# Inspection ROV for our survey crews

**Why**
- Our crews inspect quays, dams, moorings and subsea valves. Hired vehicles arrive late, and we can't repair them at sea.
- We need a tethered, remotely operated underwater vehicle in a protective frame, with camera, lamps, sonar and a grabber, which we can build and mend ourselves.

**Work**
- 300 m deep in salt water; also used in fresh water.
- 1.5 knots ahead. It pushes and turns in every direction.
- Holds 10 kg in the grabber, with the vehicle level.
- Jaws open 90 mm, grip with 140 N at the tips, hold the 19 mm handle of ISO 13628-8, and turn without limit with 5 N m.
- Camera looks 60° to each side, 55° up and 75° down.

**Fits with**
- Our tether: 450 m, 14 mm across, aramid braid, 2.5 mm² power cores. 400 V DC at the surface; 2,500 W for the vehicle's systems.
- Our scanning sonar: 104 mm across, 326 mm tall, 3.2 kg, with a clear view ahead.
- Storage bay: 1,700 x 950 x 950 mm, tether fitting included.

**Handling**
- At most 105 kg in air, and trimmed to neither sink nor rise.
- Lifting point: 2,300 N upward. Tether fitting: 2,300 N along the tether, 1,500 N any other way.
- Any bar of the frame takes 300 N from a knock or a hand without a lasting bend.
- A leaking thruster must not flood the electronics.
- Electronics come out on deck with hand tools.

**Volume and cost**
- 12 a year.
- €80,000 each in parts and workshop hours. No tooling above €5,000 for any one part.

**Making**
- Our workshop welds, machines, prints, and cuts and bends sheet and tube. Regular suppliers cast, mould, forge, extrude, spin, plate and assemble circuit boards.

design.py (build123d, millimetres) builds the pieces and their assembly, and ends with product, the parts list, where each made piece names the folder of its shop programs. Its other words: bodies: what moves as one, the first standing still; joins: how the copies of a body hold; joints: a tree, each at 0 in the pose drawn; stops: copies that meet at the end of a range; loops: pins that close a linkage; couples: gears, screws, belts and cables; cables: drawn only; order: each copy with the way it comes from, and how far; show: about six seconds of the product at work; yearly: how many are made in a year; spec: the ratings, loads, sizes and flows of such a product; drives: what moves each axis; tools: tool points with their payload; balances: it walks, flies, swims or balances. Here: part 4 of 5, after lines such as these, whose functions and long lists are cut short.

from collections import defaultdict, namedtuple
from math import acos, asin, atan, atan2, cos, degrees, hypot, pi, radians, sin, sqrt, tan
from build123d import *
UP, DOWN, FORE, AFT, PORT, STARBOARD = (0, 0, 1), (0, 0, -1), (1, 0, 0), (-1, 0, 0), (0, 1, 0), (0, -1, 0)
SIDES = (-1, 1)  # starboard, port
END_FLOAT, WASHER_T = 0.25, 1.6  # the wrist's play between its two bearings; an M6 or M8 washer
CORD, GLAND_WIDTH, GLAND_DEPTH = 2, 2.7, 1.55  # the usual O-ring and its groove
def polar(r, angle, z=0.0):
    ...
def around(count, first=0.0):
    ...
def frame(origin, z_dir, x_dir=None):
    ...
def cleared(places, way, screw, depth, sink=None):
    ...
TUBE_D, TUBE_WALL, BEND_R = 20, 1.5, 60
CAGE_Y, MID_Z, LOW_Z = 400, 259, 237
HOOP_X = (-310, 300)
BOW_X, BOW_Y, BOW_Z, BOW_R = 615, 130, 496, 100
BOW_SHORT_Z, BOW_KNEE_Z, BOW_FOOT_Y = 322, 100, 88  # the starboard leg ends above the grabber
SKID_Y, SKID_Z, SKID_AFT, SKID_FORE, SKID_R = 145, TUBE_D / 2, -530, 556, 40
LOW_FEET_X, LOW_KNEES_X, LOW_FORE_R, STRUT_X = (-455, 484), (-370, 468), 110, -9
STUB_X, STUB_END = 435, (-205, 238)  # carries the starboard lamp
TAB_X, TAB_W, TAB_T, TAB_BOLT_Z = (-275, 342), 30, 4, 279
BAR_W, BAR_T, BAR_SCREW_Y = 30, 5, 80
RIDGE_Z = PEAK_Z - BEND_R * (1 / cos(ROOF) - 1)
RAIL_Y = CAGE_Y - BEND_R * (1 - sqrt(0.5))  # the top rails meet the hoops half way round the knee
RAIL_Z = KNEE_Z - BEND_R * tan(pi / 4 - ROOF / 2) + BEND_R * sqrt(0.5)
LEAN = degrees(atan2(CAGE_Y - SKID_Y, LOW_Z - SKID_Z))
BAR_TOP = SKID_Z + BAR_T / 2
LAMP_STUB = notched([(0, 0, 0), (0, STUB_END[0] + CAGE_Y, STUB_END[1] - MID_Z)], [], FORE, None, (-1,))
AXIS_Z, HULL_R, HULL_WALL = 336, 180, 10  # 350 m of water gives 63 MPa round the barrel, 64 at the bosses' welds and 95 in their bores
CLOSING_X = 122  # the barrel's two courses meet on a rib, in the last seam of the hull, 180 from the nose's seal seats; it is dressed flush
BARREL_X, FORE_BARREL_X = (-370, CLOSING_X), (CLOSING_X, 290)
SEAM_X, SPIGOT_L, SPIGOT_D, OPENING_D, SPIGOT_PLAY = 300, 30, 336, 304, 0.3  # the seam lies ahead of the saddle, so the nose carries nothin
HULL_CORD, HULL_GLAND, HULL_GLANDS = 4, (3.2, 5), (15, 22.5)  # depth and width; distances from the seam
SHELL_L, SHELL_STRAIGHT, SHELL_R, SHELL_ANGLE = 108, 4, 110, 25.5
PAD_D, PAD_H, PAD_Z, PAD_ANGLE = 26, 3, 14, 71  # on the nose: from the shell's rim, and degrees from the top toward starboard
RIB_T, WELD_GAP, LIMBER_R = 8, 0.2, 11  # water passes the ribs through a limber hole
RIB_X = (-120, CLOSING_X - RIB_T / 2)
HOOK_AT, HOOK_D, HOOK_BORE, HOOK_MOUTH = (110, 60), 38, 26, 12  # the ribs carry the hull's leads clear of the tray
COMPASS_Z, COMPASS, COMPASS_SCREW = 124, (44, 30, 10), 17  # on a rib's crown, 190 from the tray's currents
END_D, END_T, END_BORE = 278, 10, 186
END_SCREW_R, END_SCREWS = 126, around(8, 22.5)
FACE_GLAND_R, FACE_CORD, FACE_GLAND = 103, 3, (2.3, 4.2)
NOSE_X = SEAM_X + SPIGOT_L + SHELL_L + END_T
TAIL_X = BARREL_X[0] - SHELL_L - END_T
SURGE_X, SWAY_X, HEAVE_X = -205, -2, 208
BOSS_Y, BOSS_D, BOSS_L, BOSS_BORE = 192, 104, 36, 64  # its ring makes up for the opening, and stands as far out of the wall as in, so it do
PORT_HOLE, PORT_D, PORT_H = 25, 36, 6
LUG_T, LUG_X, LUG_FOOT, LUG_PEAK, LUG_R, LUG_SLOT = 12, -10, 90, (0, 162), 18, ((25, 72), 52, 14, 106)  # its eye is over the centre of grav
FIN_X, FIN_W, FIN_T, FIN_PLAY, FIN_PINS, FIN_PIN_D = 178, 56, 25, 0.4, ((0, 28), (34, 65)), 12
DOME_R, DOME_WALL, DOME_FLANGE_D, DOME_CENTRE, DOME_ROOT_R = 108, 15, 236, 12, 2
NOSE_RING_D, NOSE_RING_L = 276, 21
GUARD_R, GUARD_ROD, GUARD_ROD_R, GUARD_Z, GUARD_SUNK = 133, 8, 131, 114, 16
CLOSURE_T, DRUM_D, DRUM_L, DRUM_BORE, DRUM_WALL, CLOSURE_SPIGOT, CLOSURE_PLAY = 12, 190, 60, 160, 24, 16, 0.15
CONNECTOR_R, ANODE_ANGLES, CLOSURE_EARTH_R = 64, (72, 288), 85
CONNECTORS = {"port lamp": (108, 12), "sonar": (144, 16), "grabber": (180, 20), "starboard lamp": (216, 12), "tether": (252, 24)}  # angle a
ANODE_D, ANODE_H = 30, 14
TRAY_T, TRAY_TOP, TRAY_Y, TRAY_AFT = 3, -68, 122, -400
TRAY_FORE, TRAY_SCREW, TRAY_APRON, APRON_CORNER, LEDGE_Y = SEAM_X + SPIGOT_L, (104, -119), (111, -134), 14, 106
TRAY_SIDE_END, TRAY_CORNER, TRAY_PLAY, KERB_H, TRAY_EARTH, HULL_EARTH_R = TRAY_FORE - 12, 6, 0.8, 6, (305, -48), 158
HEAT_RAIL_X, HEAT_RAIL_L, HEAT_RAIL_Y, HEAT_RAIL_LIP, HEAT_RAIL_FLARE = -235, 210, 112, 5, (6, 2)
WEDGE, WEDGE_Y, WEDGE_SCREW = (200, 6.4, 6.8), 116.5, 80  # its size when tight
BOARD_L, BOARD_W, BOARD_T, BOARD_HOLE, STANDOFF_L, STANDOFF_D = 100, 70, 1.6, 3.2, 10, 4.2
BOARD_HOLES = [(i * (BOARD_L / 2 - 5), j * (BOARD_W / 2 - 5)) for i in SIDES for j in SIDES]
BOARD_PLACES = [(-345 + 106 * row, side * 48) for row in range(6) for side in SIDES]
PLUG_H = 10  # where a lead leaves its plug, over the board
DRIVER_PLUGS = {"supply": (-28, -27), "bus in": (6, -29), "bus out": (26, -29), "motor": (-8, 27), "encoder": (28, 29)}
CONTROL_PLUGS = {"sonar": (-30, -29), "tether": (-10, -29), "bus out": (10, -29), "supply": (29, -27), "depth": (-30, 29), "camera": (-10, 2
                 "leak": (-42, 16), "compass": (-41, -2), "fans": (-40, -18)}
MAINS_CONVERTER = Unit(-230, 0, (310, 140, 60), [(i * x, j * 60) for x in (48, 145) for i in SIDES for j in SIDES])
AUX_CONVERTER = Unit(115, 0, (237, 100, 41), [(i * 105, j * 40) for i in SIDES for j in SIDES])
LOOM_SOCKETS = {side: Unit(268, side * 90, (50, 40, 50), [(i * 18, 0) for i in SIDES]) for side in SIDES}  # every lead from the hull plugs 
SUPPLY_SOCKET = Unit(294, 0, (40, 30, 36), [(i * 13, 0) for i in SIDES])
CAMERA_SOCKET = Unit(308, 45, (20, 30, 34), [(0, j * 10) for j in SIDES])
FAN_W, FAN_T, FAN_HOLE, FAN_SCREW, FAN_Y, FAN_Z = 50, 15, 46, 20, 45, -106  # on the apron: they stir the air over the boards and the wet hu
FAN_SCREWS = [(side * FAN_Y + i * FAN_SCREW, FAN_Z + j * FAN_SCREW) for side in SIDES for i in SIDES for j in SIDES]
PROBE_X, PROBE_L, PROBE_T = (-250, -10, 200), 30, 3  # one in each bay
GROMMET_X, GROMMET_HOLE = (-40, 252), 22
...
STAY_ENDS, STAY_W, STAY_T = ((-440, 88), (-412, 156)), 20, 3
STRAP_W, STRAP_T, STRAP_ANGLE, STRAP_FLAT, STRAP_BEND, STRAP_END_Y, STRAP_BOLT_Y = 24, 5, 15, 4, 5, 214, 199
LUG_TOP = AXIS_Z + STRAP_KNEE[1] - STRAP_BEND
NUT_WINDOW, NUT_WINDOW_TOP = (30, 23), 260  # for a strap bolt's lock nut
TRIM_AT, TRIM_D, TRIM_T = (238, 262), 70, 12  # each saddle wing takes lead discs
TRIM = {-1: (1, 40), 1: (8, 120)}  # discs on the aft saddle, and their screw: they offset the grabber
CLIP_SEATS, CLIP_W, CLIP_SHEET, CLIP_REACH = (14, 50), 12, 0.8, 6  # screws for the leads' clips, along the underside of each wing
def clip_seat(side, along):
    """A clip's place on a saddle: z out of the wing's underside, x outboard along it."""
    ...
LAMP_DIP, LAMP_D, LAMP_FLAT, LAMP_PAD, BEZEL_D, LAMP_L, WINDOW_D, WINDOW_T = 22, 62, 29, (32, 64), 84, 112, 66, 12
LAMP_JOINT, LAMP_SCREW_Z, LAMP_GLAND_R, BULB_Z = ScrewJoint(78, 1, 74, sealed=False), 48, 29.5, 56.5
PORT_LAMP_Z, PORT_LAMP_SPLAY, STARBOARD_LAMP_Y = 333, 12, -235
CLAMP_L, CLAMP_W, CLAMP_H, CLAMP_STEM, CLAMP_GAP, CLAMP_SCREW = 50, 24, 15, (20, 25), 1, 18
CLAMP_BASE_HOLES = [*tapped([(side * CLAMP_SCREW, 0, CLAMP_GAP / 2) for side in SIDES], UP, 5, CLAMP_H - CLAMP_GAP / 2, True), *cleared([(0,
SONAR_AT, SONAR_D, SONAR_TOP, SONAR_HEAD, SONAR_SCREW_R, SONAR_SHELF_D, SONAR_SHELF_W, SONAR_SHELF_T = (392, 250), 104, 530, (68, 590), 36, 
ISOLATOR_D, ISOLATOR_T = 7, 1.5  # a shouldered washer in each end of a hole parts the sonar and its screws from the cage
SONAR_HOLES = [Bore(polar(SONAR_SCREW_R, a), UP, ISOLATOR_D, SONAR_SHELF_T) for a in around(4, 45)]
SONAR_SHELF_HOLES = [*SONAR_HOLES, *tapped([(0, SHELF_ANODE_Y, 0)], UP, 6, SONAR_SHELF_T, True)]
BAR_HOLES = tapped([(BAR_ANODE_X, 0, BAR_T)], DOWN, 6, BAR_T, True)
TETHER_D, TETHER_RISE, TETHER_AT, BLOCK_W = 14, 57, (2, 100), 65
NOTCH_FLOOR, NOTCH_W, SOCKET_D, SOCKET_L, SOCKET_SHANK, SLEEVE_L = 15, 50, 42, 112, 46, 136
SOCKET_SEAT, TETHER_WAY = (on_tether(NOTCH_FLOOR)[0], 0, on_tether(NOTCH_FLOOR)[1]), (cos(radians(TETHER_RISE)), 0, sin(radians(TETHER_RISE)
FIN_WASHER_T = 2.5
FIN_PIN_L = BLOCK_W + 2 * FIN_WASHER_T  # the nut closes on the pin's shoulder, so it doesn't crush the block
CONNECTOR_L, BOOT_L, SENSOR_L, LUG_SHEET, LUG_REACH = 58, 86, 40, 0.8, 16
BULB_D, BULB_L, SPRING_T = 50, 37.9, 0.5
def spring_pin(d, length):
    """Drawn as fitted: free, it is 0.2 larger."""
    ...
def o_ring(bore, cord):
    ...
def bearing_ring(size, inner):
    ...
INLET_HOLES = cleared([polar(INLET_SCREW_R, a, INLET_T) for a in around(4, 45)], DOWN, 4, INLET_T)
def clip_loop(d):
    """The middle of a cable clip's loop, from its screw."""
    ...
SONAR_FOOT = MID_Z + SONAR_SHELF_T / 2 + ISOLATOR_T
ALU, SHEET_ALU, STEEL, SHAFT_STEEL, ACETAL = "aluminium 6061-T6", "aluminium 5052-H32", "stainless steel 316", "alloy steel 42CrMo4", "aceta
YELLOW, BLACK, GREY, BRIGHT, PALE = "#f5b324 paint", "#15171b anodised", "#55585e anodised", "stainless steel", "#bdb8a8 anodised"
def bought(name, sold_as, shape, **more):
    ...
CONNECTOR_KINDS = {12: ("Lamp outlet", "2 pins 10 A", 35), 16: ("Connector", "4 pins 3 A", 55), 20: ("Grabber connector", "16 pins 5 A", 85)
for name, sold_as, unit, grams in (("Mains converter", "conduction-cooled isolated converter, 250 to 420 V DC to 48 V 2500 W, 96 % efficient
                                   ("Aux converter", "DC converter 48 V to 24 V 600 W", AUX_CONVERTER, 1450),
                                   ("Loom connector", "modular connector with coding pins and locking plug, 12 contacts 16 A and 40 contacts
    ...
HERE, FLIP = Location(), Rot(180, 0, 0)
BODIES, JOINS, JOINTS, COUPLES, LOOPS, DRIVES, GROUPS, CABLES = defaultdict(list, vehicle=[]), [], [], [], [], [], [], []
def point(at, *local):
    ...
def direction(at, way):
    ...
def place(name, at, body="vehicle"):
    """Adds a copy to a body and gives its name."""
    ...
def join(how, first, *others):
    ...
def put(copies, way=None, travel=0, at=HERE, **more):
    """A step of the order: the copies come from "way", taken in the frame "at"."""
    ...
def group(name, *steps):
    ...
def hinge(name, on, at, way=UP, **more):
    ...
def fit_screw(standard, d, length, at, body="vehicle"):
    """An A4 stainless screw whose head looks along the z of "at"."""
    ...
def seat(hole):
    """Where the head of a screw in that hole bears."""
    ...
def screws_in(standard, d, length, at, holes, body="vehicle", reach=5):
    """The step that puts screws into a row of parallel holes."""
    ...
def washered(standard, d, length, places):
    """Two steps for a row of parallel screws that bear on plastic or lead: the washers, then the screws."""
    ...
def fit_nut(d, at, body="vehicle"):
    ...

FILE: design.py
def bolt(standard, d, length, at, grip, washers=0):
    """The steps for a screw through so much work, and its lock nut; one washer goes under the nut, a second under the head."""
    back, travel = at * Pos(0, 0, -grip) * FLIP, length - grip + 3
    steps = washered(standard, d, length, [at]) if washers == 2 else [put(fit_screw(standard, d, length, at), UP, length + 5, at)]
    if washers:
        steps.append(put(place(f"Washer M{d}", back), UP, travel, back))
    return [*steps, put(fit_nut(d, back * Pos(0, 0, WASHER_T * bool(washers))), UP, travel, back)]


def fit_pin(d, length, at, body):
    sold_as = f"coiled spring pin ISO 8750 {d} x {length}, stainless"
    return place(bought(f"Spring pin {d}x{length}", sold_as, lambda: spring_pin(d, length), material=STEEL, finish=BRIGHT, grams=round(0.005 * d * d * length, 1)), at, body)


def cross_pin(d, length, at, z, body):
    return fit_pin(d, length, at * frame((0, -length / 2, z), PORT), body)


def fit_o_ring(bore, cord, at, body="vehicle", material="rubber NBR"):
    return place(bought(f"O-ring {bore:g}x{cord}", f"ORING {bore:g}x{cord}", lambda: o_ring(bore, cord), material=material), at, body)


def joint_ring(joint, at):
    """The step that puts the O-ring on a screwed joint's spigot."""
    return put(fit_o_ring(joint.pilot - 3.5, CORD, at * joint.ring), (0, 0, joint.way), joint.LENGTH, at)


def fit_bearing(size, at, turning, shaft, fixed="vehicle"):
    """Both rings; the inner one is pressed on its shaft."""
    sold_as = f"BEARING {size}" if size != "3200" else "double-row angular contact bearing 3200, 10 x 30 x 14"
    rings = [place(bought(f"Bearing {size} {ring}", sold_as, lambda inner=ring == "inner": bearing_ring(size, inner), finish="steel"), at, body) for ring, body in (("inner", turning), ("outer", fixed))]
    join("press", shaft, rings[0])
    return rings


def end_cap(name, tube, at):
    """The step that presses a cap into a tube's open end."""
    join("press", tube, cap := place(name, at))
    return put(cap, UP, 14, at)


def shim_pack(d, housing, at):
    """Once the teeth mark evenly, with 0.1 to 0.15 of backlash, a pack is bonded to its shoulder, so it stays with the housing that it was chosen for."""
    join("glue", housing, pack := place(f"Shim pack {d}", at))
    return pack


def on_axis(x, way=FORE):
    return frame((x, 0, AXIS_Z), way, UP)


# ------------------------------------------------------------------------ thrusters

THRUSTER_PLACES = {}

def thruster(name, at, hand, straight=False):
    """Builds one thruster aside, and gives the steps that mount it on its boss."""
    THRUSTER_PLACES[name] = at
    nose = at * (Pos(0, 0, NOSE_AT) * Rot(0, 0, 90) if straight else frame((0, 0, POD_AT), FORE, UP))
    spinning = name if straight else name + " rotor"

    housing = pod = place("Thruster cone" if straight else "Thruster leg", at)
    welding = [put(housing)]
    if not straight:
        pod = place("Thruster pod", nose)
        join("weld", housing, pod)  # TIG, all round
        welding.append(put(pod, UP, 20, at))
    shroud = place("Shroud", nose * Pos(0, 0, SHROUD_Z[0]))
    for a in around(3):
        spoke = place("Spoke", nose * Rot(0, 0, a) * Pos(SPOKE_ENDS[0][0], 0, SPOKE_ENDS[0][1]) * Rot(0, -SPOKE_RISE, 0))
        join("weld", spoke, pod, shroud)
        welding.append(put(spoke, polar(1, a), 15, nose))
    steps = [*welding, put(shroud, UP, 35, nose)]

    shaft = place("Sway shaft", at * Rot(0, 0, 90), name) if straight else place("Propeller shaft", nose, name)
    wheel, pin = place("Thrust collar" if straight else "Bevel wheel", nose, name), cross_pin(3, 20, nose, WHEEL_PIN, name)
    join("press", pin, shaft)
    over_the_back = 205 if straight else 65
    shaft_steps = [put(shaft), put(fit_bearing("6001", nose * Pos(0, 0, CAP_JOINT.tip), name, shaft), DOWN, over_the_back, nose), put(wheel, DOWN, over_the_back, nose), put(pin, PORT, 25, nose)]
    if not straight:
        shaft_steps.append(put(fit_bearing("3200", nose * Pos(0, 0, POD_BEARING_Z), name, shaft), DOWN, 18, nose))
        steps.append(put(shim_pack(30, pod, nose * Pos(0, 0, POD_FLOOR)), UP, 75, nose))
    cap, seal = place("Seal cap", nose), place("Shaft seal", nose * Pos(0, 0, LIP_SEAL_Z))
    face_seal, oil_plug = [place("Face seal seat", nose), place("Face seal head", nose, name)], nose * seat(SEAL_CAP_HOLES[0])
    join("press", cap, seal, face_seal[0])
    join("press", shaft, face_seal[1])
    steps += [put(group(name + " shaft", *shaft_steps), UP, 280 if straight else 130, nose),
              put(group(name + " cap", put(cap), joint_ring(CAP_JOINT, nose), put(seal, UP, 30, nose), put(shim_pack(28, cap, nose * Pos(0, 0, CAP_SHOULDER - SHIM_T)), DOWN, 12, nose)), UP, 90, nose),
              put(face_seal, UP, 70, nose), put(fit_screw("ISO4026", 4, 6, oil_plug), UP, 10, oil_plug)]  # filled with oil, and plugged with sealant

    motor_shaft = shaft if straight else place("Motor shaft", at, spinning)
    rotor = place("Rotor", at, spinning)
    join("glue", motor_shaft, rotor)  # retaining compound
    rotor_steps = [put(rotor, DOWN, 85, at), put(fit_bearing("3200", at * Pos(0, 0, REAR_BEARING_Z if straight else MOTOR_SHAFT_END), spinning, motor_shaft), DOWN, 18, at)]
    if straight:
        steps += rotor_steps
    else:
        neck_bearing = fit_bearing("6900", at * Pos(0, 0, NECK_BEARING_Z), spinning, motor_shaft)
        pinion, pinion_pin = place("Bevel pinion", at * frame((0, 0, POD_AT), DOWN, FORE), spinning), cross_pin(2, 12, at, POD_AT - PINION_PIN, spinning)
        join("press", pinion_pin, motor_shaft)
        steps += [put(shim_pack(22, housing, at * Pos(0, 0, NECK_SHOULDER - SHIM_T)), DOWN, 90, at),
                  put(group(spinning, put(motor_shaft), *rotor_steps, put(neck_bearing, UP, 32, at), put(pinion, UP, 18, at), put(pinion_pin, PORT, 15, at)), DOWN, 115, at)]
    can, stator = place("Motor can", at), place("Stator", at)
    join("glue", can, stator)
    can_steps = [put(can)]
    if not straight:
        join("press", can, spring := place("Wave spring", at * Pos(0, 0, REAR_BEARING_Z)))
        can_steps.append(put(spring, UP, 90, at))
    steps += [put(group(name + " stator", *can_steps, put(stator, UP, 70, at), put(place("Penetrator", at * Pos(LEAD_R, 0, CAN_END) * FLIP), DOWN, 14, at), joint_ring(CAN_JOINT, at)), DOWN, 90, at),
              put(fit_o_ring(BOSS_BORE - 3.5, CORD, at * Pos(0, 0, FOOT_GLAND[1] + GLAND_WIDTH / 2)), DOWN, 105, at)]

    drive_pin = cross_pin(3, 20, nose, DRIVE_PIN_Z, name)
    join("press", drive_pin, shaft)
    steps += [put(place("Washer M10", nose * Pos(0, 0, HUB_Z[0] - THRUST_WASHER_T), name), UP, 50, nose), put(drive_pin, PORT, 22, nose)]
    propeller_steps = [put(place("Right propeller" if hand > 0 else "Left propeller", nose, name), UP, 50, nose),
                       put(place("Washer M8", nose * Pos(0, 0, HUB_Z[1]), name), UP, 16, nose), put(fit_nut(8, nose * Pos(0, 0, HUB_Z[1] + WASHER_T), name), UP, 14, nose)]

    hinge(name, "vehicle", nose)
    if not straight:
        hinge(spinning, "vehicle", at, DOWN)
        COUPLES.append({"follows": spinning, "drive": name, "ratio": -BEVEL_TEETH[1] / BEVEL_TEETH[0], "between": [pinion, wheel]})
    DRIVES.append({"joint": name, "by": [stator, rotor], **({"rated": 1.15, "peak": 1.55, "speed": 7800} if straight else {"rated": 2.2, "peak": 2.95, "speed": 11250})})
    screws = screws_in("ISO4762", 4, 25, at, [hole._replace(sink=None) for hole in FLANGE_HOLES], reach=190) if straight else screws_in("ISO4762", 4, 20, at, FLANGE_HOLES)
    return [put(group(name + " thruster", *steps), UP, 110, at), screws, *propeller_steps]


def boss_place(x, side, way):
    return frame((x, side * BOSS_Y, AXIS_Z), (0, side, 0), way)


SIDE_NAMES = {-1: "starboard", 1: "port"}
side_thrusters = [step for side in SIDES for name, x, way, hand in (("sway", SWAY_X, UP, -side), ("surge", SURGE_X, AFT, side), ("heave", HEAVE_X, UP, -side))
                  for step in thruster(f"{SIDE_NAMES[side]} {name}", boss_place(x, side, way), hand, name == "sway")]
aft_thruster = thruster("aft heave", on_axis(TAIL_X - DRUM_L, AFT), 1)

# ------------------------------------------------------------------------ hull

SEAM, NOSE, TAIL, CENTRE = on_axis(SEAM_X), on_axis(NOSE_X), on_axis(TAIL_X, AFT), Pos(NOSE_X + DOME_CENTRE, 0, AXIS_Z)
HULL_TOP, TRAY_AT = AXIS_Z + HULL_R, Pos(0, 0, AXIS_Z + TRAY_TOP)
FIN_AT = Pos(FIN_X, 0, HULL_TOP)
PORT_PLACES = [Pos(0, 0, AXIS_Z) * seat(hole) for hole in PORT_HOLES]

barrel, fore_barrel = place("Barrel", Pos(0, 0, AXIS_Z)), place("Fore barrel", Pos(0, 0, AXIS_Z))
RIB_PLACES = [frame((x, 0, AXIS_Z), FORE, PORT) for x in RIB_X]
ribs, heat_rails = [place("Rib", at) for at in RIB_PLACES], [place("Heat rail", Pos(HEAT_RAIL_X, 0, AXIS_Z) * Rot(0, 0, turn)) for turn in (180, 0)]
aft_bosses, fore_bosses = ({at: place("Thruster boss", at) for name, at in THRUSTER_PLACES.items() if name.endswith(kinds)} for kinds in (("sway", "surge"), ("starboard heave", "port heave")))
sensor_bosses = [place("Sensor boss", at) for at in PORT_PLACES]
joint, tail_shell, tail_ring = place("Joint ring", SEAM), place("End shell", on_axis(BARREL_X[0], AFT)), place("End ring", TAIL)
lug = place("Lifting lug", frame((LUG_X, LUG_T / 2, HULL_TOP), STARBOARD, FORE))
fin = place("Tether fin", FIN_AT * frame((0, FIN_T / 2, 0), STARBOARD, FORE))
doubler, peg = place("Tether pad", Pos(FIN_X, 0, AXIS_Z)), place("Hull key", Pos(SADDLE_X[0], 0, AXIS_Z - HULL_R))
# MIG, bevelled and right through; the girth seams are dressed flush. The fore course gets its bosses, tether fin and joint ring, and only then is the ring's
# spigot cut; the tail's end ring likewise. The closing seam comes last, and after it the bores of all six bosses are finished.
join("weld", barrel, *ribs, *heat_rails, *aft_bosses.values(), *sensor_bosses, tail_shell, lug, peg, fore_barrel)
join("weld", fore_barrel, *fore_bosses.values(), doubler, fin, joint, ribs[1])
join("weld", tail_shell, tail_ring)
join("weld", doubler, fin)
fore_course = group("fore course", put(fore_barrel), *[put(boss, UP, 40, at) for at, boss in fore_bosses.items()], put(fin, UP, 20),
                    put(doubler, path=[[0, 0, 14], [90 * v for v in TETHER_WAY]]), put(joint, FORE, 20))
hull_steps = [put(barrel), put(ribs[0], AFT, 270), put(ribs[1], FORE, 20), *[put(boss, UP, 40, at) for at, boss in aft_bosses.items()], *[put(boss, UP, 20, at) for at, boss in zip(PORT_PLACES, sensor_bosses)],
              put(heat_rails, AFT, 250), put(lug, UP, 20), put(peg, DOWN, 20),
              put(group("tail", put(tail_shell), put(tail_ring, AFT, 60)), AFT, 20), put(fore_course, FORE, 20)]
for x in PROBE_X:
    join("glue", barrel if x < CLOSING_X else fore_barrel, probe := place("Leak probe", on_axis(x)))
    hull_steps.append(put(probe, path=[[0, 0, 60], [TRAY_FORE + 20 - x, 0, 0]]))
COMPASS_AT = RIB_PLACES[1] * Pos(0, COMPASS_Z, RIB_T + COMPASS[2])
hull_steps += [put(place("Compass", COMPASS_AT), FORE, 230), put([fit_screw("ISO4762", 3, 16, COMPASS_AT * Pos(side * COMPASS_SCREW, 0, 0)) for side in SIDES], FORE, 20)]
CLOSURE_EARTH, HULL_EARTH, DECK_EARTH = TAIL * frame(CLOSURE_EARTH_SEAT[0].at, DOWN, AFT), SEAM * frame(HULL_EARTH_SEAT[0].at, UP, STARBOARD), TRAY_AT * Pos(*TRAY_EARTH, 0) * Rot(0, 0, 180)


def earthed(at):
    return [put(place("Earth lug", at), UP, 5, at), put(fit_screw("ISO4762", 4, 8, at * Pos(0, 0, LUG_SHEET)), UP, 12, at)]


def anode(at, screw_length=25):
    return [put(place("Anode", at), UP, 10, at), put(fit_screw("ISO4762", 6, screw_length, at * Pos(0, 0, ANODE_H)), UP, 28, at)]


closure_steps = [put(place("Rear closure", TAIL)), put(fit_o_ring(END_BORE - 5, FACE_CORD, TAIL * Pos(0, 0, CLOSURE.grooves[0][1] + FACE_GLAND[1] / 2)), DOWN, 14, TAIL)]
PORTS = {name: TAIL * Pos(polar(CONNECTOR_R, a, DRUM_L)) for name, (a, _) in CONNECTORS.items()}
closure_steps += [*[put(place(CONNECTOR_KINDS[d][0], PORTS[name]), UP, 25, TAIL) for name, (_, d) in CONNECTORS.items()], *earthed(CLOSURE_EARTH),
                  *[step for a in ANODE_ANGLES for step in anode(TAIL * Pos(polar(CONNECTOR_R, a, DRUM_L)))]]
FACE_RING = (2 * FACE_GLAND_R - FACE_CORD, FACE_CORD)
IN_FACE_GLAND = Pos(0, 0, FACE_CORD / 2 - FACE_GLAND[0])
hull_steps += [put(fit_o_ring(*FACE_RING, TAIL * IN_FACE_GLAND), UP, 10, TAIL), put(group("closure", *closure_steps, *aft_thruster), UP, 60, TAIL), screws_in("ISO4762", 5, 20, TAIL, CLOSURE_HOLES[:8])]

tray = place("Tray", TRAY_AT)
standoffs = [place("Standoff", TRAY_AT * Pos(*hole.at) * Pos(0, 0, -TRAY_T)) for hole in TRAY_HOLES]
join("press", tray, *standoffs)
tray_steps = [put(tray), put(standoffs, DOWN, 15), put([place("Grommet", TRAY_AT * Pos(x, 0, 0)) for x in GROMMET_X], UP, 10),
              put(place("Earth lug", DECK_EARTH), UP, 5), *bolt("ISO4762", 4, 10, DECK_EARTH * Pos(0, 0, LUG_SHEET), LUG_SHEET + TRAY_T)]
for name, unit in (("Mains converter", MAINS_CONVERTER), ("Aux converter", AUX_CONVERTER)):  # on thermal paste
    tray_steps += [put(place(name, TRAY_AT * Pos(unit.x, 0, -TRAY_T)), DOWN, 25), screws_in("ISO7380", 4, 8, TRAY_AT, cleared([(unit.x + x, y, 0) for x, y in unit.screws], DOWN, 4, TRAY_T))]
for name, unit in (*[("Loom connector", unit) for unit in LOOM_SOCKETS.values()], ("Supply connector", SUPPLY_SOCKET), ("Camera connector", CAMERA_SOCKET)):
    tray_steps += [put(place(name, TRAY_AT * Pos(unit.x, unit.y, 0) * FLIP), UP, 15), screws_in("ISO7380", 4, 8, TRAY_AT, cleared([(unit.x + x, unit.y + y, -TRAY_T) for x, y in unit.screws], UP, 4, TRAY_T))]
wedges = [place("Wedge lock", TRAY_AT * Pos(HEAT_RAIL_X, side * WEDGE_Y, 0) * FLIP) for side in SIDES]
tray_steps += [put(wedges, UP, 10), put([fit_screw("ISO10642", 3, 6, TRAY_AT * seat(hole) * Pos(0, 0, -0.14)) for hole in WEDGE_HOLES], DOWN, 10)]
FAN_PLACES = [frame((TRAY_FORE + TRAY_T, side * FAN_Y, AXIS_Z + FAN_Z), FORE, UP) for side in SIDES]
tray_steps += [put([place("Fan", at) for at in FAN_PLACES], FORE, 10),
               *[step for y, z in FAN_SCREWS for step in bolt("ISO4762", 3, 25, frame((TRAY_FORE + TRAY_T + FAN_T, y, AXIS_Z + z), FORE), FAN_T + TRAY_T)]]
BOARD_JOBS = ("aft heave", "lamps", "starboard surge", "port surge", "starboard sway", "port sway", "wrist", "fuses", "starboard heave", "port heave", "grip", "control")
BOARDS = {job: TRAY_AT * Pos(x, y, STANDOFF_L - TRAY_T) * Rot(0, 0, 180 * (y < 0)) for job, (x, y) in zip(BOARD_JOBS, BOARD_PLACES)}
tray_steps += [put([place({"control": "Control board", "fuses": "Fuse block"}.get(job, "Driver board"), at) for job, at in BOARDS.items()], UP, 15),
               put([fit_screw("ISO4762", 3, 8, at * Pos(x, y, BOARD_T)) for at in BOARDS.values() for x, y in BOARD_HOLES], UP, 10)]
# The hull's leads are hung in the ribs' hooks before the tray slides in. They are plugged, and a long key tightens the wedge locks, from the mouth.
hull_steps += [*side_thrusters, *[put(place(name, at * Pos(0, 0, PORT_H)), UP, 28, at) for name, at in zip(("Depth sensor", "Vacuum plug"), PORT_PLACES)], *earthed(HULL_EARTH),
               put(group("electronics", *tray_steps), FORE, TRAY_FORE - TRAY_AFT + 10),
               screws_in("ISO4762", 5, 12, HERE, cleared([(TRAY_FORE + TRAY_T, side * TRAY_SCREW[0], AXIS_Z + TRAY_SCREW[1]) for side in SIDES], AFT, 5, TRAY_T)),
               *[put(fit_o_ring(SPIGOT_D - 7, HULL_CORD, SEAM * Pos(0, 0, z + HULL_GLAND[1] / 2)), FORE, 30) for z in HULL_GLANDS]]

# ------------------------------------------------------------------------ camera head and nose


def servo(axis, at, on):
    """A gearmotor on the back of a bracket, its pinion and their steps; "at" is on its face, and the gear lies along +x."""
    spinning = axis + " pinion"
    in_mesh = at * Rot(0, 0, 180 / PINION_TEETH)
    case, shaft = place("Servo case", at, on), place("Servo shaft", in_mesh, spinning)
    pinion = place("Camera pinion", in_mesh * Pos(0, 0, PINION_OUT), spinning)
    join("glue", shaft, pinion)  # retaining compound; the flat carries the torque
    hinge(spinning, on, at, DOWN)
    DRIVES.append({"joint": axis, "by": [case, shaft], "rated": 0.8, "peak": 1.6, "speed": 30})
    return pinion, [put([case, shaft], DOWN, 12, at), screws_in("ISO7380", 3, 6, at, cleared([(0, side * SERVO_SCREW, BRACKET_T) for side in SIDES], DOWN, 3, BRACKET_T), on), put(pinion, UP, 8, at)]


HEAD = CENTRE * FLIP
PAN_SERVO, TILT_SERVO = HEAD * Pos(-GEAR_CENTRES, 0, SHELF_Z - BRACKET_T), HEAD * frame((-GEAR_CENTRES, YOKE_Y + BRACKET_T, 0), STARBOARD, FORE)
hinge("pan", "vehicle", CENTRE, range=list(PAN_RANGE))
hinge("tilt", "pan", CENTRE, STARBOARD, range=list(TILT_RANGE))
pan_pinion, pan_servo = servo("pan", PAN_SERVO, "vehicle")
tilt_pinion, tilt_servo = servo("tilt", TILT_SERVO, "pan")
pan_gear = place("Camera gear", HEAD * frame((0, 0, YOKE_FLOOR), DOWN, AFT), "pan")
tilt_gear = place("Camera gear", HEAD * frame((0, CRADLE_Y, 0), PORT, AFT), "tilt")
COUPLES += [{"follows": axis + " pinion", "drive": axis, "ratio": -GEAR_TEETH / PINION_TEETH, "between": pair} for axis, pair in (("pan", [pan_pinion, pan_gear]), ("tilt", [tilt_pinion, tilt_gear]))]
pan_key, pan_stop = fit_pin(3, 8, HEAD * Pos(0, KEY_R, YOKE_FLOOR - GEAR_FACE), "pan"), fit_pin(3, 10, HEAD * frame((0, -KEY_R, YOKE_FLOOR), DOWN), "pan")
tilt_key, tilt_stop = fit_pin(3, 8, HEAD * frame((0, CRADLE_Y + GEAR_FACE, -KEY_R), STARBOARD), "tilt"), fit_pin(3, 10, HEAD * frame((0, CRADLE_Y, KEY_R), PORT), "tilt")
join("press", pan_gear, pan_key, pan_stop)
join("press", tilt_gear, tilt_key, tilt_stop)
camera_shelf, camera_yoke = place("Camera shelf", HEAD * Pos(0, 0, SHELF_Z)), place("Camera yoke", HEAD, "pan")
STOPS = [{"joint": axis, "at": end, "between": pair} for axis, ends, pair in (("pan", PAN_RANGE, [pan_stop, camera_shelf]), ("tilt", TILT_RANGE, [tilt_stop, camera_yoke])) for end in ends]
cradle = group("camera cradle", put(place("Camera cradle", HEAD, "tilt")), put(place("Camera", HEAD, "tilt"), UP, 30, HEAD), screws_in("ISO4762", 3, 8, HEAD, CAMERA_CRADLE_HOLES[-2:], "tilt"),
               put(tilt_gear, PORT, 10, HEAD), put(tilt_key, PORT, 10, HEAD))
SHELF_CLIP_AT, YOKE_CLIP_AT = HEAD * Pos(*SHELF_CLIP, SHELF_Z) * Rot(0, 0, 180), HEAD * frame((0, YOKE_Y + BRACKET_T, YOKE_CLIP_Z), PORT, FORE)
join("glue", camera_yoke, yoke_clip := place("Lead clip", YOKE_CLIP_AT, "pan"))
yoke = group("camera yoke", put(camera_yoke), *tilt_servo, put(yoke_clip, UP, 10, YOKE_CLIP_AT), put(pan_gear, DOWN, 10, HEAD), put([pan_key, pan_stop], DOWN, 10, HEAD))
camera_head = group("camera head", put(camera_shelf), *pan_servo, put(place(f"Cable clip {COIL_D}", SHELF_CLIP_AT), UP, 5, HEAD),
                    *bolt("ISO4762", 5, 12, SHELF_CLIP_AT * Pos(0, 0, 2 * CLIP_SHEET), 2 * CLIP_SHEET + BRACKET_T), put(yoke, UP, 20, HEAD),
                    put(place("Pivot screw", HEAD * Pos(0, 0, SHELF_Z + PIVOT_L)), UP, 22, HEAD), put(fit_nut(5, HEAD * Pos(0, 0, SHELF_Z - BRACKET_T) * FLIP), DOWN, 10, HEAD),
                    put(cradle, FORE, 60),
                    *[put(place("Pivot screw", HEAD * frame((0, CRADLE_FACE_Y[side] + side * PIVOT_L, 0), (0, side, 0)), "tilt"), (0, side, 0), 22, HEAD) for side in SIDES], put(tilt_stop, PORT, 12, HEAD))

clamp_ring, dome, cushion = place("Nose ring", NOSE), place("Dome", NOSE), place("Dome cushion", NOSE * Pos(0, 0, DOME_WALL))
join("glue", dome, cushion)  # it stays on the flange while the ring goes on
guard_ring, guard_rods = place("Guard ring", NOSE * Pos(0, 0, GUARD_Z)), [place("Guard rod", NOSE * Pos(polar(GUARD_ROD_R, a, NOSE_RING_L - GUARD_SUNK))) for a in around(4)]
join("glue", clamp_ring, *guard_rods)  # epoxy, which also parts the two metals
join("weld", guard_ring, *guard_rods)
SHELL_AT, PAD_SLOPE = on_axis(SEAM_X + SPIGOT_L), degrees(asin((PAD_Z - SHELL_STRAIGHT) / SHELL_R))
PAD_AT = SHELL_AT * Rot(0, 0, PAD_ANGLE) * Pos(HULL_R - SHELL_R, 0, SHELL_STRAIGHT) * Rot(0, 90 - PAD_SLOPE, 0) * Pos(0, 0, SHELL_R)
collar, nose_shell, nose_ring, pad = place("Nose collar", SEAM), place("End shell", SHELL_AT), place("End ring", NOSE), place("Nose pad", PAD_AT)
join("weld", nose_shell, collar, nose_ring, pad)
nose = group("nose", put(nose_shell), put(collar, AFT, 20), put(nose_ring, FORE, 60), put(pad, UP, 10, PAD_AT), put(camera_head, AFT, 220),
             screws_in("ISO4762", 4, 10, HEAD, cleared([(SHELF_WALL - BRACKET_T, side * SHELF_SCREW[0], SHELF_SCREW[1]) for side in SIDES], FORE, 4, BRACKET_T)),
             put(fit_o_ring(*FACE_RING, NOSE * IN_FACE_GLAND), FORE, 60), put(dome, FORE, 60), put(cushion, FORE, 110),
             put(group("dome guard", put(guard_ring), put(guard_rods, AFT, 15), put(clamp_ring, AFT, 25)), FORE, 120),
             *[put(fit_screw("ISO10642", 5, 30, NOSE * seat(hole) * Pos(0, 0, -0.2)), path=[[33, 0, 0], [33, *[round(60 * v, 1) for v in direction(NOSE, polar(1, a))[1:]]]]) for hole, a in zip(NOSE_RING_HOLES, END_SCREWS)])
hull_steps += [put(nose, FORE, 60), *[put(fit_screw("ISO10642", 5, 20, SEAM * seat(hole) * Pos(0, 0, -0.2)), UP, 24, SEAM * seat(hole)) for hole in COLLAR_HOLES]]
hull = group("hull", *hull_steps)  # with the upper cage off, the nose and then the unplugged tray come out forward; the hull stays strapped down

# ------------------------------------------------------------------------ grabber

GRAB = frame(GRAB_AT, FORE, UP)


def grab(z, x=0.0, y=0.0):
    return GRAB * Pos(x, y, z)


hinge("wrist", "vehicle", GRAB)
JOINTS.append({"name": "grip", "type": "slide", "on": "wrist", "moves": "grip", "at": point(GRAB, 0, 0, CROSSHEAD_PIN[1]), "axis": FORE, "range": [0, STROKE]})
hinge("grip screw", "wrist", GRAB)

front, head, wrist_seals = place("Front housing", GRAB), place("Jaw head", GRAB, "wrist"), [place("Wrist seal", grab(z)) for z in WRIST_SEALS_Z]
wrist_sleeve, rod_liner = place("Wrist sleeve", GRAB, "wrist"), place("Rod liner", GRAB, "wrist")
join("glue", head, wrist_sleeve, rod_liner)  # retaining compound, which also parts the two metals
head_group = group("jaw head", put(head), put(fit_o_ring(SLEEVE_SEAT_D - 3.5, CORD, grab(SLEEVE_GLAND + GLAND_WIDTH / 2), "wrist"), AFT, 95), put(wrist_sleeve, AFT, 100),
                   put(group("rod liner", put(rod_liner), *[put(fit_o_ring(ROD_D - 0.5, CORD, grab(z + GLAND_WIDTH / 2), "wrist"), FORE, 30) for z in ROD_GLANDS],
                             put(fit_o_ring(ROD_LINER_D - 3.5, CORD, grab(ROD_LINER_GLAND + GLAND_WIDTH / 2), "wrist"), FORE, 12)), FORE, 65))
rod, crosshead = place("Push rod", GRAB, "grip"), place("Crosshead", GRAB, "grip")
wrist_bearings = [fit_bearing("6005", grab(z), "wrist", head) for z in WRIST_BEARINGS_Z]
join("press", front, *wrist_seals)
nut_cup, lead_nut = place("Nut cup", GRAB, "grip"), place("Lead nut", GRAB, "grip")
screw_shaft, coupling, coupling_pin = place("Lead screw", GRAB, "grip screw"), place("Coupling", GRAB, "grip screw"), cross_pin(4, 20, GRAB, COUPLING_PIN_Z, "grip screw")
join("press", coupling_pin, coupling)
grip_motor = [place("Grip motor", GRAB, "wrist"), place("Grip motor shaft", GRAB, "grip screw")]
screw_group = group("lead screw", put(screw_shaft), put(fit_bearing("3200", grab(SCREW_BEARING_Z[0]), "grip screw", screw_shaft, "wrist"), AFT, 30), put(coupling, AFT, 18), put(coupling_pin, PORT, 22),
                    put(lead_nut, FORE, 40), put(nut_cup, FORE, 35))
grip_drive = group("grip drive", put(place("Carrier", GRAB, "wrist")), put(screw_group, AFT, 80),
                   put(place("Dog screw", GRAB * frame((KEYWAY_FLOOR + 10.2, 0, DOG_Z), FORE), "wrist"), UP, 14), put(place("Motor spacer", GRAB, "wrist"), AFT, 36), put(grip_motor, AFT, 22),
                   put(fit_screw("ISO4026", 4, 6, GRAB * frame((10, 0, COUPLING_SET_Z), FORE), "grip screw"), UP, 26), put(place("Drive cup", GRAB, "wrist"), AFT, 125),
                   screws_in("ISO4762", 4, 60, GRAB, cleared([polar(CARRIER_SCREW_R, a, CARRIER_END + 8) for a in around(4, 45)], DOWN, 4, 8), "wrist", 120))
grabber_steps = [put(front), put(wrist_bearings[1], FORE, 40), *[step for z, seal in zip(WRIST_SEALS_Z, wrist_seals) for step in (put(place("Seal backing", grab(z + SEAL_W)), FORE, 28), put(seal, FORE, 22))],
                 put(head_group, FORE, 100), put(wrist_bearings[0], AFT, 70), put(grip_drive, AFT, 70),
                 put(fit_screw("ISO4026", 6, 10, GRAB * frame((0, HUB_SEAT_DEPTH - SPINDLE_D / 2 - 10, HUB_SCREW_Z), STARBOARD), "wrist"), PORT, 46),
                 put(place("Bonded seal", GRAB * seat(PLUG_HOLES[0])), PORT, 10), put(fit_screw("ISO7380", 8, 12, GRAB * seat(PLUG_HOLES[0]) * Pos(0, 0, 1)), PORT, 20),
                 *anode(GRAB * seat(GRABBER_ANODE_SEAT[0])), put(rod, FORE, 200), put(crosshead, FORE, 25), screws_in("ISO4762", 6, 45, GRAB, CROSSHEAD_SEAT, "grip"),
                 joint_ring(FRONT_JOINT, GRAB), put(place("Grabber body", GRAB), AFT, 350)]
COUPLES.append({"follows": "grip screw", "drive": "grip", "ratio": -360 / LEAD, "between": [screw_shaft, lead_nut], "unit": True})

motor_tube, wrist_motor = place("Motor tube", GRAB), [place("Wrist motor", GRAB), place("Wrist motor shaft", GRAB, "wrist")]
slip_ring = [place("Slip ring stator", GRAB), place("Slip ring rotor", GRAB, "wrist")]
join("glue", motor_tube, probe := place("Grabber probe", grab(GRAB_PROBE_Z)))
wrist_drive = group("wrist drive", put(motor_tube), put(probe, path=[[0, 0, 10], [115, 0, 10]]), put(wrist_motor, AFT, 190), screws_in("ISO4762", 4, 12, GRAB, MOTOR_TUBE_HOLES[:4]),
                    put(fit_o_ring(REAR_PILOT - 3.5, CORD, grab(REAR_SEAM + REAR_GLAND + GLAND_WIDTH / 2)), FORE, 12))
INLET_AT = grab(GRAB_END) * FLIP

# The slip ring is set and plugged on the bare stub. Both motors' leads hang loose through can and cap while these are screwed on.
grabber_steps += [put(slip_ring, AFT, 40), put(wrist_drive, AFT, 130),
                  screws_in("ISO4762", 4, 16, GRAB, cleared([polar(REAR_SCREW_R, a, REAR_SEAM - REAR_FLANGE_T) for a in around(4, 45)], UP, 4, REAR_FLANGE_T)),
                  put(group("junction can", put(place("Junction can", GRAB)), joint_ring(CAN_FORE_JOINT, GRAB), joint_ring(CAN_AFT_JOINT, GRAB)), AFT, 25),
                  put(place("Junction cap", GRAB), AFT, 25), put(place("Grabber inlet", INLET_AT), AFT, 25), screws_in("ISO4762", 4, 12, INLET_AT, INLET_HOLES),
                  put(fit_screw("ISO7380", 6, 8, GRAB * seat(FRONT_HOUSING_HOLES[0])), FORE, 12)]
# 2000 N on the rod gives 160 N at the finger tips; the screw locks itself, and the sea's 400 N on the rod helps to close.
DRIVES += [{"joint": "wrist", "by": wrist_motor, "rated": 8, "peak": 15, "speed": 90}, {"joint": "grip", "by": grip_motor, "rated": 2000, "peak": 3000, "speed": 4.5}]


def pinned(name, at, grip, body):
    """The steps for a clevis pin along the y of "at", and its clip."""
    at = at * frame((0, -grip / 2, 0), PORT, UP)
    return [put(place(name, at, body), DOWN, grip + 5, at), put(place("Clip", at * Pos(0, 0, grip) * Rot(0, 0, 180), body), FORE, 12, at)]


for name, turn in (("upper", 0), ("lower", 180)):
    at, finger, link = GRAB * Rot(0, 0, turn), name + " finger", name + " link"
    pivot, knuckle, eye = (at * Pos(x, 0, z) for x, z in (FINGER_PIVOT, FINGER_PIN, CROSSHEAD_PIN))
    toward = (FINGER_PIN[0] - CROSSHEAD_PIN[0], 0, FINGER_PIN[1] - CROSSHEAD_PIN[1])
    links = [place("Link", eye * frame((0, y, 0), PORT, toward), link) for y in (FINGER_T / 2 + 0.1, -FINGER_T / 2 - 0.1 - LINK_T)]
    grabber_steps += [put(place("Finger", at, finger), FORE, 30, at), *pinned("Pivot pin", pivot, PIVOT_GRIP, "wrist"), put(links, FORE, 30, at), *pinned("Link pin", eye, LINK_GRIP, link), *pinned("Link pin", knuckle, LINK_GRIP, link)]
    hinge(finger, "wrist", pivot, PORT)
    hinge(link, "grip", eye, PORT)
    LOOPS.append({"between": [link, finger], "at": point(knuckle, 0, 0, 0), "axis": direction(at, PORT)})

bed_screws = []
for x, d in BANDS:
    at, kind = Pos(x, *GRAB_AT[1:]), "Grabber" if d == BODY_D else "Junction"
    bed, strap = place(kind + " bed", at), place(kind + " band", at)
    join("clamp", strap, bed, "Grabber body-1" if d == BODY_D else "Junction can-1")
    grabber_steps += [put(bed, PORT, 30), put(strap, in_place="opened")]
    bed_screws += cleared([(x + dx, -KEEL_Y, GRAB_AT[2] + dz) for dx, dz in BLOCK_SCREWS], STARBOARD, 6, PANEL_T)
grabber = group("grabber", *grabber_steps)

# ------------------------------------------------------------------------ lower cage and keel

SKID_MID = (SKID_AFT + SKID_FORE) / 2
skids = [place("Skid half", Pos(SKID_MID, 0, SKID_Z) * Rot(0, 0, turn)) for turn in (0, 180)]
BAR_PLACES = [Pos(x, 0, BAR_TOP - BAR_T) * Rot(0, 0, turn) for x, turn in zip(SADDLE_X, (180, 0))]
bars = [place("Cross bar", at) for at in BAR_PLACES]
join("weld", *skids)  # the cage is TIG welded in a jig, then passivated
join("weld", skids[1], bars[0])
join("weld", skids[0], bars[1])
ORDER = [put(skids[0]), put(skids[1], AFT, 20), put(bars, UP, 20)]
cage_bolts, upper_tabs = [], {}
for side in SIDES:
    slant = Pos(0, side * SKID_Y, SKID_Z) * Rot(-side * LEAN, 0, 0)
    rail, strut = place("Lower rail", slant), place("Strut", slant * Pos(STRUT_X, 0, 0))
    tabs = [frame((x, side * (CAGE_Y - TUBE_D / 2), TAB_BOLT_Z), (0, -side, 0), (side, 0, 0)) for x in TAB_X]
    lower_tabs, upper_tabs[side] = [place("Lower tab", at) for at in tabs], [place("Upper tab", at * Pos(0, 0, -TAB_T)) for at in tabs]
    join("weld", rail, *skids, strut, *lower_tabs)
    join("weld", strut, skids[1])
    ORDER += [put(strut, UP, 20, slant), put(rail, UP, 20, slant), put(lower_tabs, (0, -side, 0), 10)]
    cage_bolts += [step for at in tabs for step in bolt("ISO4762", 6, 16, at * Pos(0, 0, -TAB_T) * FLIP, 2 * TAB_T)]
ORDER += [step for at in BAR_PLACES for step in anode(at * seat(BAR_HOLES[0]), 20)]

saddles, keel_sides, keel_screws = [place("Saddle", Pos(x, 0, 0)) for x in SADDLE_X], {}, {}
for side in SIDES:
    out, skin = (0, side, 0), side * (KEEL_Y + PANEL_T)
    head_at = lambda x, z, over: frame((x, skin + side * over, z), out)
    panel_at = frame((0, max(skin, side * KEEL_Y), 0), STARBOARD, FORE)
    stay_way = (STAY_ENDS[1][0] - STAY_ENDS[0][0], 0, STAY_ENDS[1][1] - STAY_ENDS[0][1])
    rail = place("Keel rail", rail_at := Pos(0, skin + side * KEEL_RAIL_D / 2, KEEL_RAIL_Z))
    steps = [put(place("Keel panel", panel_at)), put(rail, out, 10), *[end_cap("Rail end cap", rail, rail_at * frame((x, 0, 0), way)) for x, way in zip(KEEL_RAIL_X, (AFT, FORE))],
             put(place("Keel stay", frame((STAY_ENDS[0][0], skin, STAY_ENDS[0][1]), out, stay_way)), out, 10),
             *[step for x, z in STAY_ENDS for step in bolt("ISO7380", 6, 25, head_at(x, z, STAY_T), STAY_T + PANEL_T, 1)],
             *[step for x in KEEL_BOLTS_X for step in bolt("ISO7380", 6, 45, head_at(x, KEEL_RAIL_Z, KEEL_RAIL_D), KEEL_RAIL_D + PANEL_T, 1)]]
    keel_sides[side] = group(SIDE_NAMES[side] + " keel", *steps)
    keel_screws[side] = [put([fit_screw("ISO7380", 6, 50, head_at(x, KEEL_RAIL_Z, KEEL_RAIL_D)) for x in SADDLE_X], out, 160), *washered("ISO7380", 6, 25, [head_at(x, PANEL_SCREW_Z, 0) for x in SADDLE_X])]

# A clip holds each lead on each saddle that it passes: side, seat, diameter, saddles.
LEADS = {"tether": (-1, 0, TETHER_D, SADDLE_X[:1]), "starboard lamp": (-1, 1, 8, SADDLE_X), "port lamp": (1, 0, 8, SADDLE_X), "sonar": (1, 1, 8, SADDLE_X)}
clip_steps = []
for side, k, d, stations in LEADS.values():
    for at in (Pos(x, 0, 0) * Location(clip_seat(side, CLIP_SEATS[k])) for x in stations):
        clip_steps += [put(place(f"Cable clip {d}", at), UP, 5, at), put(fit_screw("ISO4762", 5, 12, at * Pos(0, 0, 2 * CLIP_SHEET)), UP, 15, at)]
keel = group("keel", put(keel_sides[1]), put(saddles, STARBOARD, 170), *keel_screws[1], put(keel_sides[-1], STARBOARD, 170), *keel_screws[-1], *clip_steps,
             put(grabber, STARBOARD, 150), *washered("ISO4762", 6, 25, [seat(hole) for hole in bed_screws]))
ORDER += [put(keel, UP, 300), screws_in("ISO7380", 6, 20, HERE, cleared([(x, side * BAR_SCREW_Y, BAR_TOP - BAR_T) for x in SADDLE_X for side in SIDES], UP, 6, BAR_T)), put(hull, UP, 200)]
for x, held in zip(SADDLE_X, (barrel, fore_barrel)):
    strap, liner = place("Hull strap", Pos(x, 0, AXIS_Z)), place("Strap liner", Pos(x, 0, AXIS_Z))
    join("glue", strap, liner)
    join("clamp", held, liner)  # the lined strap draws the hull down into its saddle
    feet = [Pos(x, side * STRAP_BOLT_Y, WING_Z[1]) for side in SIDES]
    ORDER += [put([place("Washer M8", at) for at in feet], UP, 5), put([place("Strap spacer", at * Pos(0, 0, WASHER_T)) for at in feet], UP, 5),
              put(group("fore strap" if x > 0 else "aft strap", put(strap), put(liner, DOWN, 10)), UP, 200)]
    windows, from_the_side = [Pos(x, side * STRAP_BOLT_Y, NUT_WINDOW_TOP) * FLIP for side in SIDES], lambda drop: [[0, 0, -drop], [SADDLE_T, 0, 0]]
    ORDER += [put([fit_screw("ISO4762", 8, 130, Pos(x, side * STRAP_BOLT_Y, LUG_TOP)) for side in SIDES], UP, 135),
              put([place("Washer M8", at) for at in windows], path=from_the_side(14)), put([fit_nut(8, at * Pos(0, 0, WASHER_T)) for at in windows], path=from_the_side(11.6))]
for side, (discs, length) in TRIM.items():
    stack = [frame((SADDLE_X[0] - SADDLE_T / 2 - k * TRIM_T, side * TRIM_AT[0], TRIM_AT[1]), AFT) for k in range(discs + 1)]
    ORDER += [*[put(place("Trim weight", at), AFT, 15) for at in stack[:-1]], *washered("ISO4762", 8, length, stack[-1:])]

# ------------------------------------------------------------------------ upper cage, lamps, sonar, tether

mid_rails = {-1: place("Starboard rail", Pos(0, 0, MID_Z)), 1: place("Port rail", Pos(0, 0, MID_Z))}
hoops = [place("Hoop", Pos(x, 0, MID_Z)) for x in HOOP_X]
top_rails = [place("Top rail", Pos(sum(HOOP_X) / 2, side * RAIL_Y, RAIL_Z) * Rot(0, 0, 180 * (side < 0))) for side in SIDES]
stern, ridge, bow = place("Stern rail", Pos(HOOP_X[0], 0, RAIL_Z)), place("Ridge tube", Pos(HOOP_X[1], 0, RIDGE_Z)), place("Bow hoop", Pos(BOW_X, 0, 0))
STUB_AT, SONAR_SHELF_AT = Pos(STUB_X, -CAGE_Y, MID_Z), Pos(*SONAR_AT, MID_Z - SONAR_SHELF_T / 2)
stub, sonar_shelf = place("Lamp stub", STUB_AT), place("Sonar shelf", SONAR_SHELF_AT)
for side in SIDES:
    join("weld", mid_rails[side], *hoops, stern, bow, *upper_tabs[side], stub if side < 0 else sonar_shelf)
for hoop in hoops:
    join("weld", hoop, *top_rails)
join("weld", stern, hoops[0])
join("weld", ridge, hoops[1], bow)
cage_steps = [put(hoops[0]), put(stern, AFT, 20), put(top_rails, FORE, 20), put(hoops[1], FORE, 20), put(ridge, FORE, 20), put(bow, FORE, 20),
              *[put(mid_rails[side], DOWN, 20) for side in SIDES], put([*upper_tabs[-1], *upper_tabs[1]], UP, 15), put(stub, PORT, 20), put(sonar_shelf, STARBOARD, 20)]

STUB_WAY = Vector(LAMP_STUB.corners[1]).normalized()
cage_steps += [end_cap("Cage end cap", bow, frame((BOW_X, -BOW_Y, BOW_SHORT_Z), DOWN)), end_cap("Cage end cap", stub, STUB_AT * frame(LAMP_STUB.corners[1], STUB_WAY))]
LAMP_MOUNTS = {-1: (STUB_AT * frame(STUB_WAY * ((STARBOARD_LAMP_Y + CAGE_Y) / STUB_WAY.Y), Vector(FORE).cross(STUB_WAY), FORE) * Rot(0, LAMP_DIP, 0), 0, stub),
               1: (Pos(BOW_X, BOW_Y, PORT_LAMP_Z) * Rot(0, 0, PORT_LAMP_SPLAY) * frame((0, 0, 0), PORT, FORE), LAMP_DIP, bow)}
LAMP_PLACES = {}
for side, (clamp, swivel, tube) in LAMP_MOUNTS.items():
    at = LAMP_PLACES[side] = clamp * Pos(0, 0, CLAMP_STEM[1] + LAMP_FLAT) * Rot(0, 0, swivel) * frame((-LAMP_SCREW_Z, 0, 0), FORE, UP)
    base, cap = place("Clamp base", clamp), place("Clamp cap", clamp)
    join("glue", tube, tape := place("Isolating tape", clamp * frame((0, 0, 0), PORT)))
    join("clamp", tape, base, cap)
    lamp = group(SIDE_NAMES[side] + " lamp", put(place("Lamp body", at)), put(place("Lamp connector", at * FLIP), DOWN, 25, at), put(place("Bulb", at * Pos(0, 0, BULB_Z)), UP, 50, at),
                 put(place("Bulb spring", at * Pos(0, 0, BULB_Z + BULB_L)), UP, 6, at),
                 put(fit_o_ring(2 * LAMP_GLAND_R - CORD, CORD, at * Pos(0, 0, LAMP_JOINT.tip - GLAND_DEPTH + CORD / 2), material="rubber FKM"), UP, 6, at), put(place("Window", at * Pos(0, 0, LAMP_JOINT.tip)), UP, 10, at),
                 put(place("Lamp bezel", at), UP, 30, at), put(base, DOWN, 15, clamp), screws_in("ISO4762", 6, 16, clamp, CLAMP_BASE_HOLES[-1:]))
    cage_steps += [put(tape, in_place="wound"), put(lamp, UP, 15, clamp), put(cap, DOWN, 40, clamp), screws_in("ISO4762", 5, 25, clamp, cleared([(end * CLAMP_SCREW, 0, -CLAMP_H) for end in SIDES], UP, 5, CLAMP_H))]

SONAR_PLACE = Pos(*SONAR_AT, SONAR_FOOT)
unders, overs = ([SONAR_SHELF_AT * Pos(*hole.at) * turn for hole in SONAR_HOLES] for turn in (FLIP, Pos(0, 0, SONAR_SHELF_T)))
cage_steps += [*[put([place("Isolating washer", at) for at in row], UP, 8, row[0]) for row in (unders, overs)],
               put([place("Sonar body", SONAR_PLACE), place("Sonar head", Pos(*SONAR_AT, SONAR_TOP))], UP, 60),
               put([fit_screw("ISO4762", 5, 20, at * Pos(0, 0, ISOLATOR_T)) for at in unders], DOWN, 25), *anode(SONAR_SHELF_AT * seat(SONAR_SHELF_HOLES[-1]), 20)]
ORDER += [put(group("upper cage", *cage_steps), path=[[0, 0, 12], [30, 0, 12], [30, 0, 640]]), *cage_bolts]

SOCKET_AT = FIN_AT * frame(SOCKET_SEAT, TETHER_WAY, PORT)
SLEEVE_AT = SOCKET_AT * Pos(0, 0, SOCKET_L - 16)
socket, potting, sleeve, ferrule = place("Tether socket", SOCKET_AT), place("Potting cone", SOCKET_AT), place("Tether sleeve", SLEEVE_AT), place("Sleeve ferrule", SLEEVE_AT)
join("glue", socket, potting, sleeve)
join("crimp", sleeve, ferrule)
termination = group("termination", put(socket), put(potting, in_place="poured"), put(sleeve, UP, 20, SOCKET_AT), put(ferrule, UP, 45, SOCKET_AT))
ORDER.append(put(group("tether fitting", put(place("Tether block", FIN_AT)), put(termination, UP, 110, SOCKET_AT)), UP, 115))  # the block is spun on to the potted socket
for x, z in FIN_PINS:
    near, far = (FIN_AT * frame((x, side * BLOCK_W / 2, z), (0, side, 0)) for side in SIDES)
    ORDER += [put(place("Washer M12", near), UP, 5, near), put(place("Fin pin", near * Pos(0, 0, FIN_WASHER_T)), UP, FIN_PIN_L + 20, near),
              put(place("Washer M12", far), UP, 22, far), put(fit_nut(10, far * Pos(0, 0, FIN_WASHER_T)), UP, 20, far)]


# ------------------------------------------------------------------------ cables
# 400 V DC, 7.5 A  from the surface unit (isolated, with an insulation monitor and the stop button's contactor), down the tether to the mains converter.
#               450 m of 2.5 mm2 cores leave 346 V at full load. The stop button takes the power off the tether, and off every drive.
#               The tether's pairs carry RS-485 and video. Its earth core goes to a stud on the closure, on to one on the hull, and through the supply plug to the tray.
#               The camera's video enters its pair through a balun on the control board, and the surface unit's receiver equalises the pair's loss.
# 48 V, 52 A    from the mains converter by 10 mm2 leads to the fuse block. From there, each behind a 15 A fuse, a 2 x 1.5 mm2 lead to each of the seven
#               thruster drivers (11 A, limited to 15 A; plugs of 16 A), and behind 20 A a 2 x 2.5 mm2 lead to the aux converter (13 A).
#               Each driver has its address on the bus; the control board holds the sum of the seven to 39 A.
#               A 3 x 1.5 mm2 lead goes on to each motor and five cores come back from its Hall sensors, through a loom connector and the can's penetrator.
# 24 V, 25 A    from the aux converter to the fuse block's second bar, and behind 5, 5, 15 and 5 A to the wrist driver (1.7 A, limited to 3.2 A), the grip
#               driver (1.7 A, limited to 2.6 A), the lamps' driver (2 x 4.2 A) and the control board (1.3 A): 15.5 A with all at their limits.
#               The gearmotors' absolute encoders come in on the grabber's lead, and keep their place when the power is cut.
#               The sea cools the lamps: they start at a tenth, and come up only when the depth, read in steps of 3 cm and zeroed on deck, is over 0.3 m.
# 12 V and 5 V  made on each board. The control board feeds and reads the camera, the pan and tilt servos, the depth sensor, the compass, the leak
#               probes and the sonar, feeds the two fans, and talks to the drivers along a chain of RS-485 leads with an enable wire.
#               The sonar (0.63 A) has a fast 1 A fuse of its own, ahead of the board's 3 A. A short on its wet lead clears it with 0.6 A2s, in well under a
#               millisecond, which the board's capacitors bridge; the 5 A blade before both takes 25 A2s.


def cable(d, *corners, finish="black rubber", bend=5):
    """A cable along corners, rounded to so many diameters. A corner is a point, or a body and a point."""
    bodies = [c[0] if isinstance(c[0], str) else "vehicle" for c in corners]
    points = [Vector(c[1] if isinstance(c[0], str) else c) for c in corners]
    legs = [b - a for a, b in zip(points, points[1:])]
    ways, room = [leg.normalized() for leg in legs], [leg.length * (0.9 if k in (0, len(legs) - 1) else 0.5) for k, leg in enumerate(legs)]
    stations = [(bodies[0], points[0], ways[0])]
    for k in range(1, len(legs)):
        back = min(room[k - 1], room[k], bend * d * tan(radians(ways[k - 1].get_angle(ways[k])) / 2))
        stations += [(bodies[k], points[k] - ways[k - 1] * back, ways[k - 1]), (bodies[k], points[k] + ways[k] * back, ways[k])]
    stations.append((bodies[-1], points[-1], ways[-1]))
    kept = [s for k, s in enumerate(stations) if not k or (s[1] - stations[k - 1][1]).length > 0.5]
    CABLES.append({"d": d, "finish": finish, "through": [[body, [round(v, 1) for v in at], [round(v, 3) for v in way]] for body, at, way in kept]})


def plug(job, socket, rise):
    """A lead's last two corners: so far over a board's plug, and on it."""
    x, y = (CONTROL_PLUGS if job == "control" else DRIVER_PLUGS)[socket]
    return [point(BOARDS[job], x, y, BOARD_T + PLUG_H + z) for z in (rise, 0)]


def along(at, *depths, x=0.0):
    return [point(at, x, 0, z) for z in depths]


def clipped(lead, *stations):
    """Corners in line with a lead's clips."""
    side, k, d, _ = LEADS[lead]
    return [point(Pos(x, 0, 0) * Location(clip_seat(side, CLIP_SEATS[k])), *clip_loop(d)) for x in stations]


wet = lambda port, reach: along(PORTS[port], CONNECTOR_L + reach, CONNECTOR_L)
dry = lambda port, reach: along(PORTS[port], -22, -22 - reach)

# In the water
cable(TETHER_D, *along(SOCKET_AT, SOCKET_L / 2, 330), (FIN_X + 199, 0, 1064), finish="#f0742c plastic", bend=20)
cable(TETHER_D, *along(SOCKET_AT, SOCKET_L / 2, -128), (FIN_X - 126, -75, 522), (-172, -150, 480), (-172, -228, 350), *clipped("tether", -180, -365), (-480, -160, 205), (-665, -95, 210), *wet("tether", 59), bend=6)
cable(8, *along(LAMP_PLACES[-1], -BOOT_L, -BOOT_L - 70), *clipped("starboard lamp", 335, -365), (-480, -140, 190), (-655, -45, 195), *wet("starboard lamp", 49), bend=3.1)
cable(8, *along(LAMP_PLACES[1], -BOOT_L, -BOOT_L - 44), *clipped("port lamp", 450, -365), (-480, 150, 205), (-655, 80, 215), *wet("port lamp", 49))
cable(8, *along(SONAR_PLACE, -40, -92), *clipped("sonar", 320, -365), (-480, 140, 185), (-655, 45, 195), *wet("sonar", 49))
cable(10, *along(GRAB, GRAB_END - CONNECTOR_L, GRAB_END - 240), (-650, 0, 165), *wet("grabber", 44))

# In the motor cans, the lamps and the grabber
for at in THRUSTER_PLACES.values():
    cable(5, *along(at, STATOR_Z[0], CAN_END + PENETRATOR_SHANK, x=LEAD_R - 1))
for at in LAMP_PLACES.values():
    cable(5, *along(at, 20, BULB_Z - 8))
cable(5, *along(GRAB, GRAB_END + 12, WEB_Z[0] - 130, x=-3))
cable(4, *along(GRAB, GRAB_END + 12, -760, x=3), point(GRAB, 20, 0, -640), *along(GRAB, -600, WEB_Z[0] + 1, x=WEB_LEAD_R))
cable(4, *[("wrist", at) for at in along(GRAB, SLIP_RING_Z[1] + 3, CUP_MOUTH - 118, x=CUP_LEAD_R)])
cable(2, *along(GRAB, GRAB_PROBE_Z - PROBE_L / 2, SLIP_RING_Z[0], x=1.2 - MOTOR_TUBE_BORE / 2), point(GRAB, 1 - WEB_LEAD_R, 0, WEB_Z[0] + 1), point(GRAB, 1 - WEB_LEAD_R, 0, -600),
      *along(GRAB, -630, GRAB_END + 12, x=-7), bend=3.4)

# The hull's looms: forward through the ribs' hooks to the plugs in the mouth
RED, SIGNAL, EARTH, LIVE = "red plastic", "grey plastic", "#7fae2e plastic", "brown plastic"
LANES = [(0, 0), *[polar(7.5, a)[:2] for a in around(6)]]


def deck(x, y, z):
    return point(TRAY_AT, x, y, z)


def hooked(side, lane, start):
    """Corners in a lane of the hooks, from x = start to past the forward rib."""
    return [(x, side * (HOOK_AT[0] + LANES[lane][0]), AXIS_Z + HOOK_AT[1] + LANES[lane][1]) for x in (start, RIB_X[1] + 45)]


def plugged(unit, x=0.0, y=0.0, high=HOOK_AT[1]):
    """A lead's last two corners, down into a connector on the tray."""
    return [deck(unit.x + x, unit.y + y, z) for z in (high - TRAY_TOP, unit.size[2])]


def loom(side, lane, start):
    y, z = LANES[lane]
    return [*hooked(side, lane, start), *plugged(LOOM_SOCKETS[side], z, side * y, HOOK_AT[1] + z)]
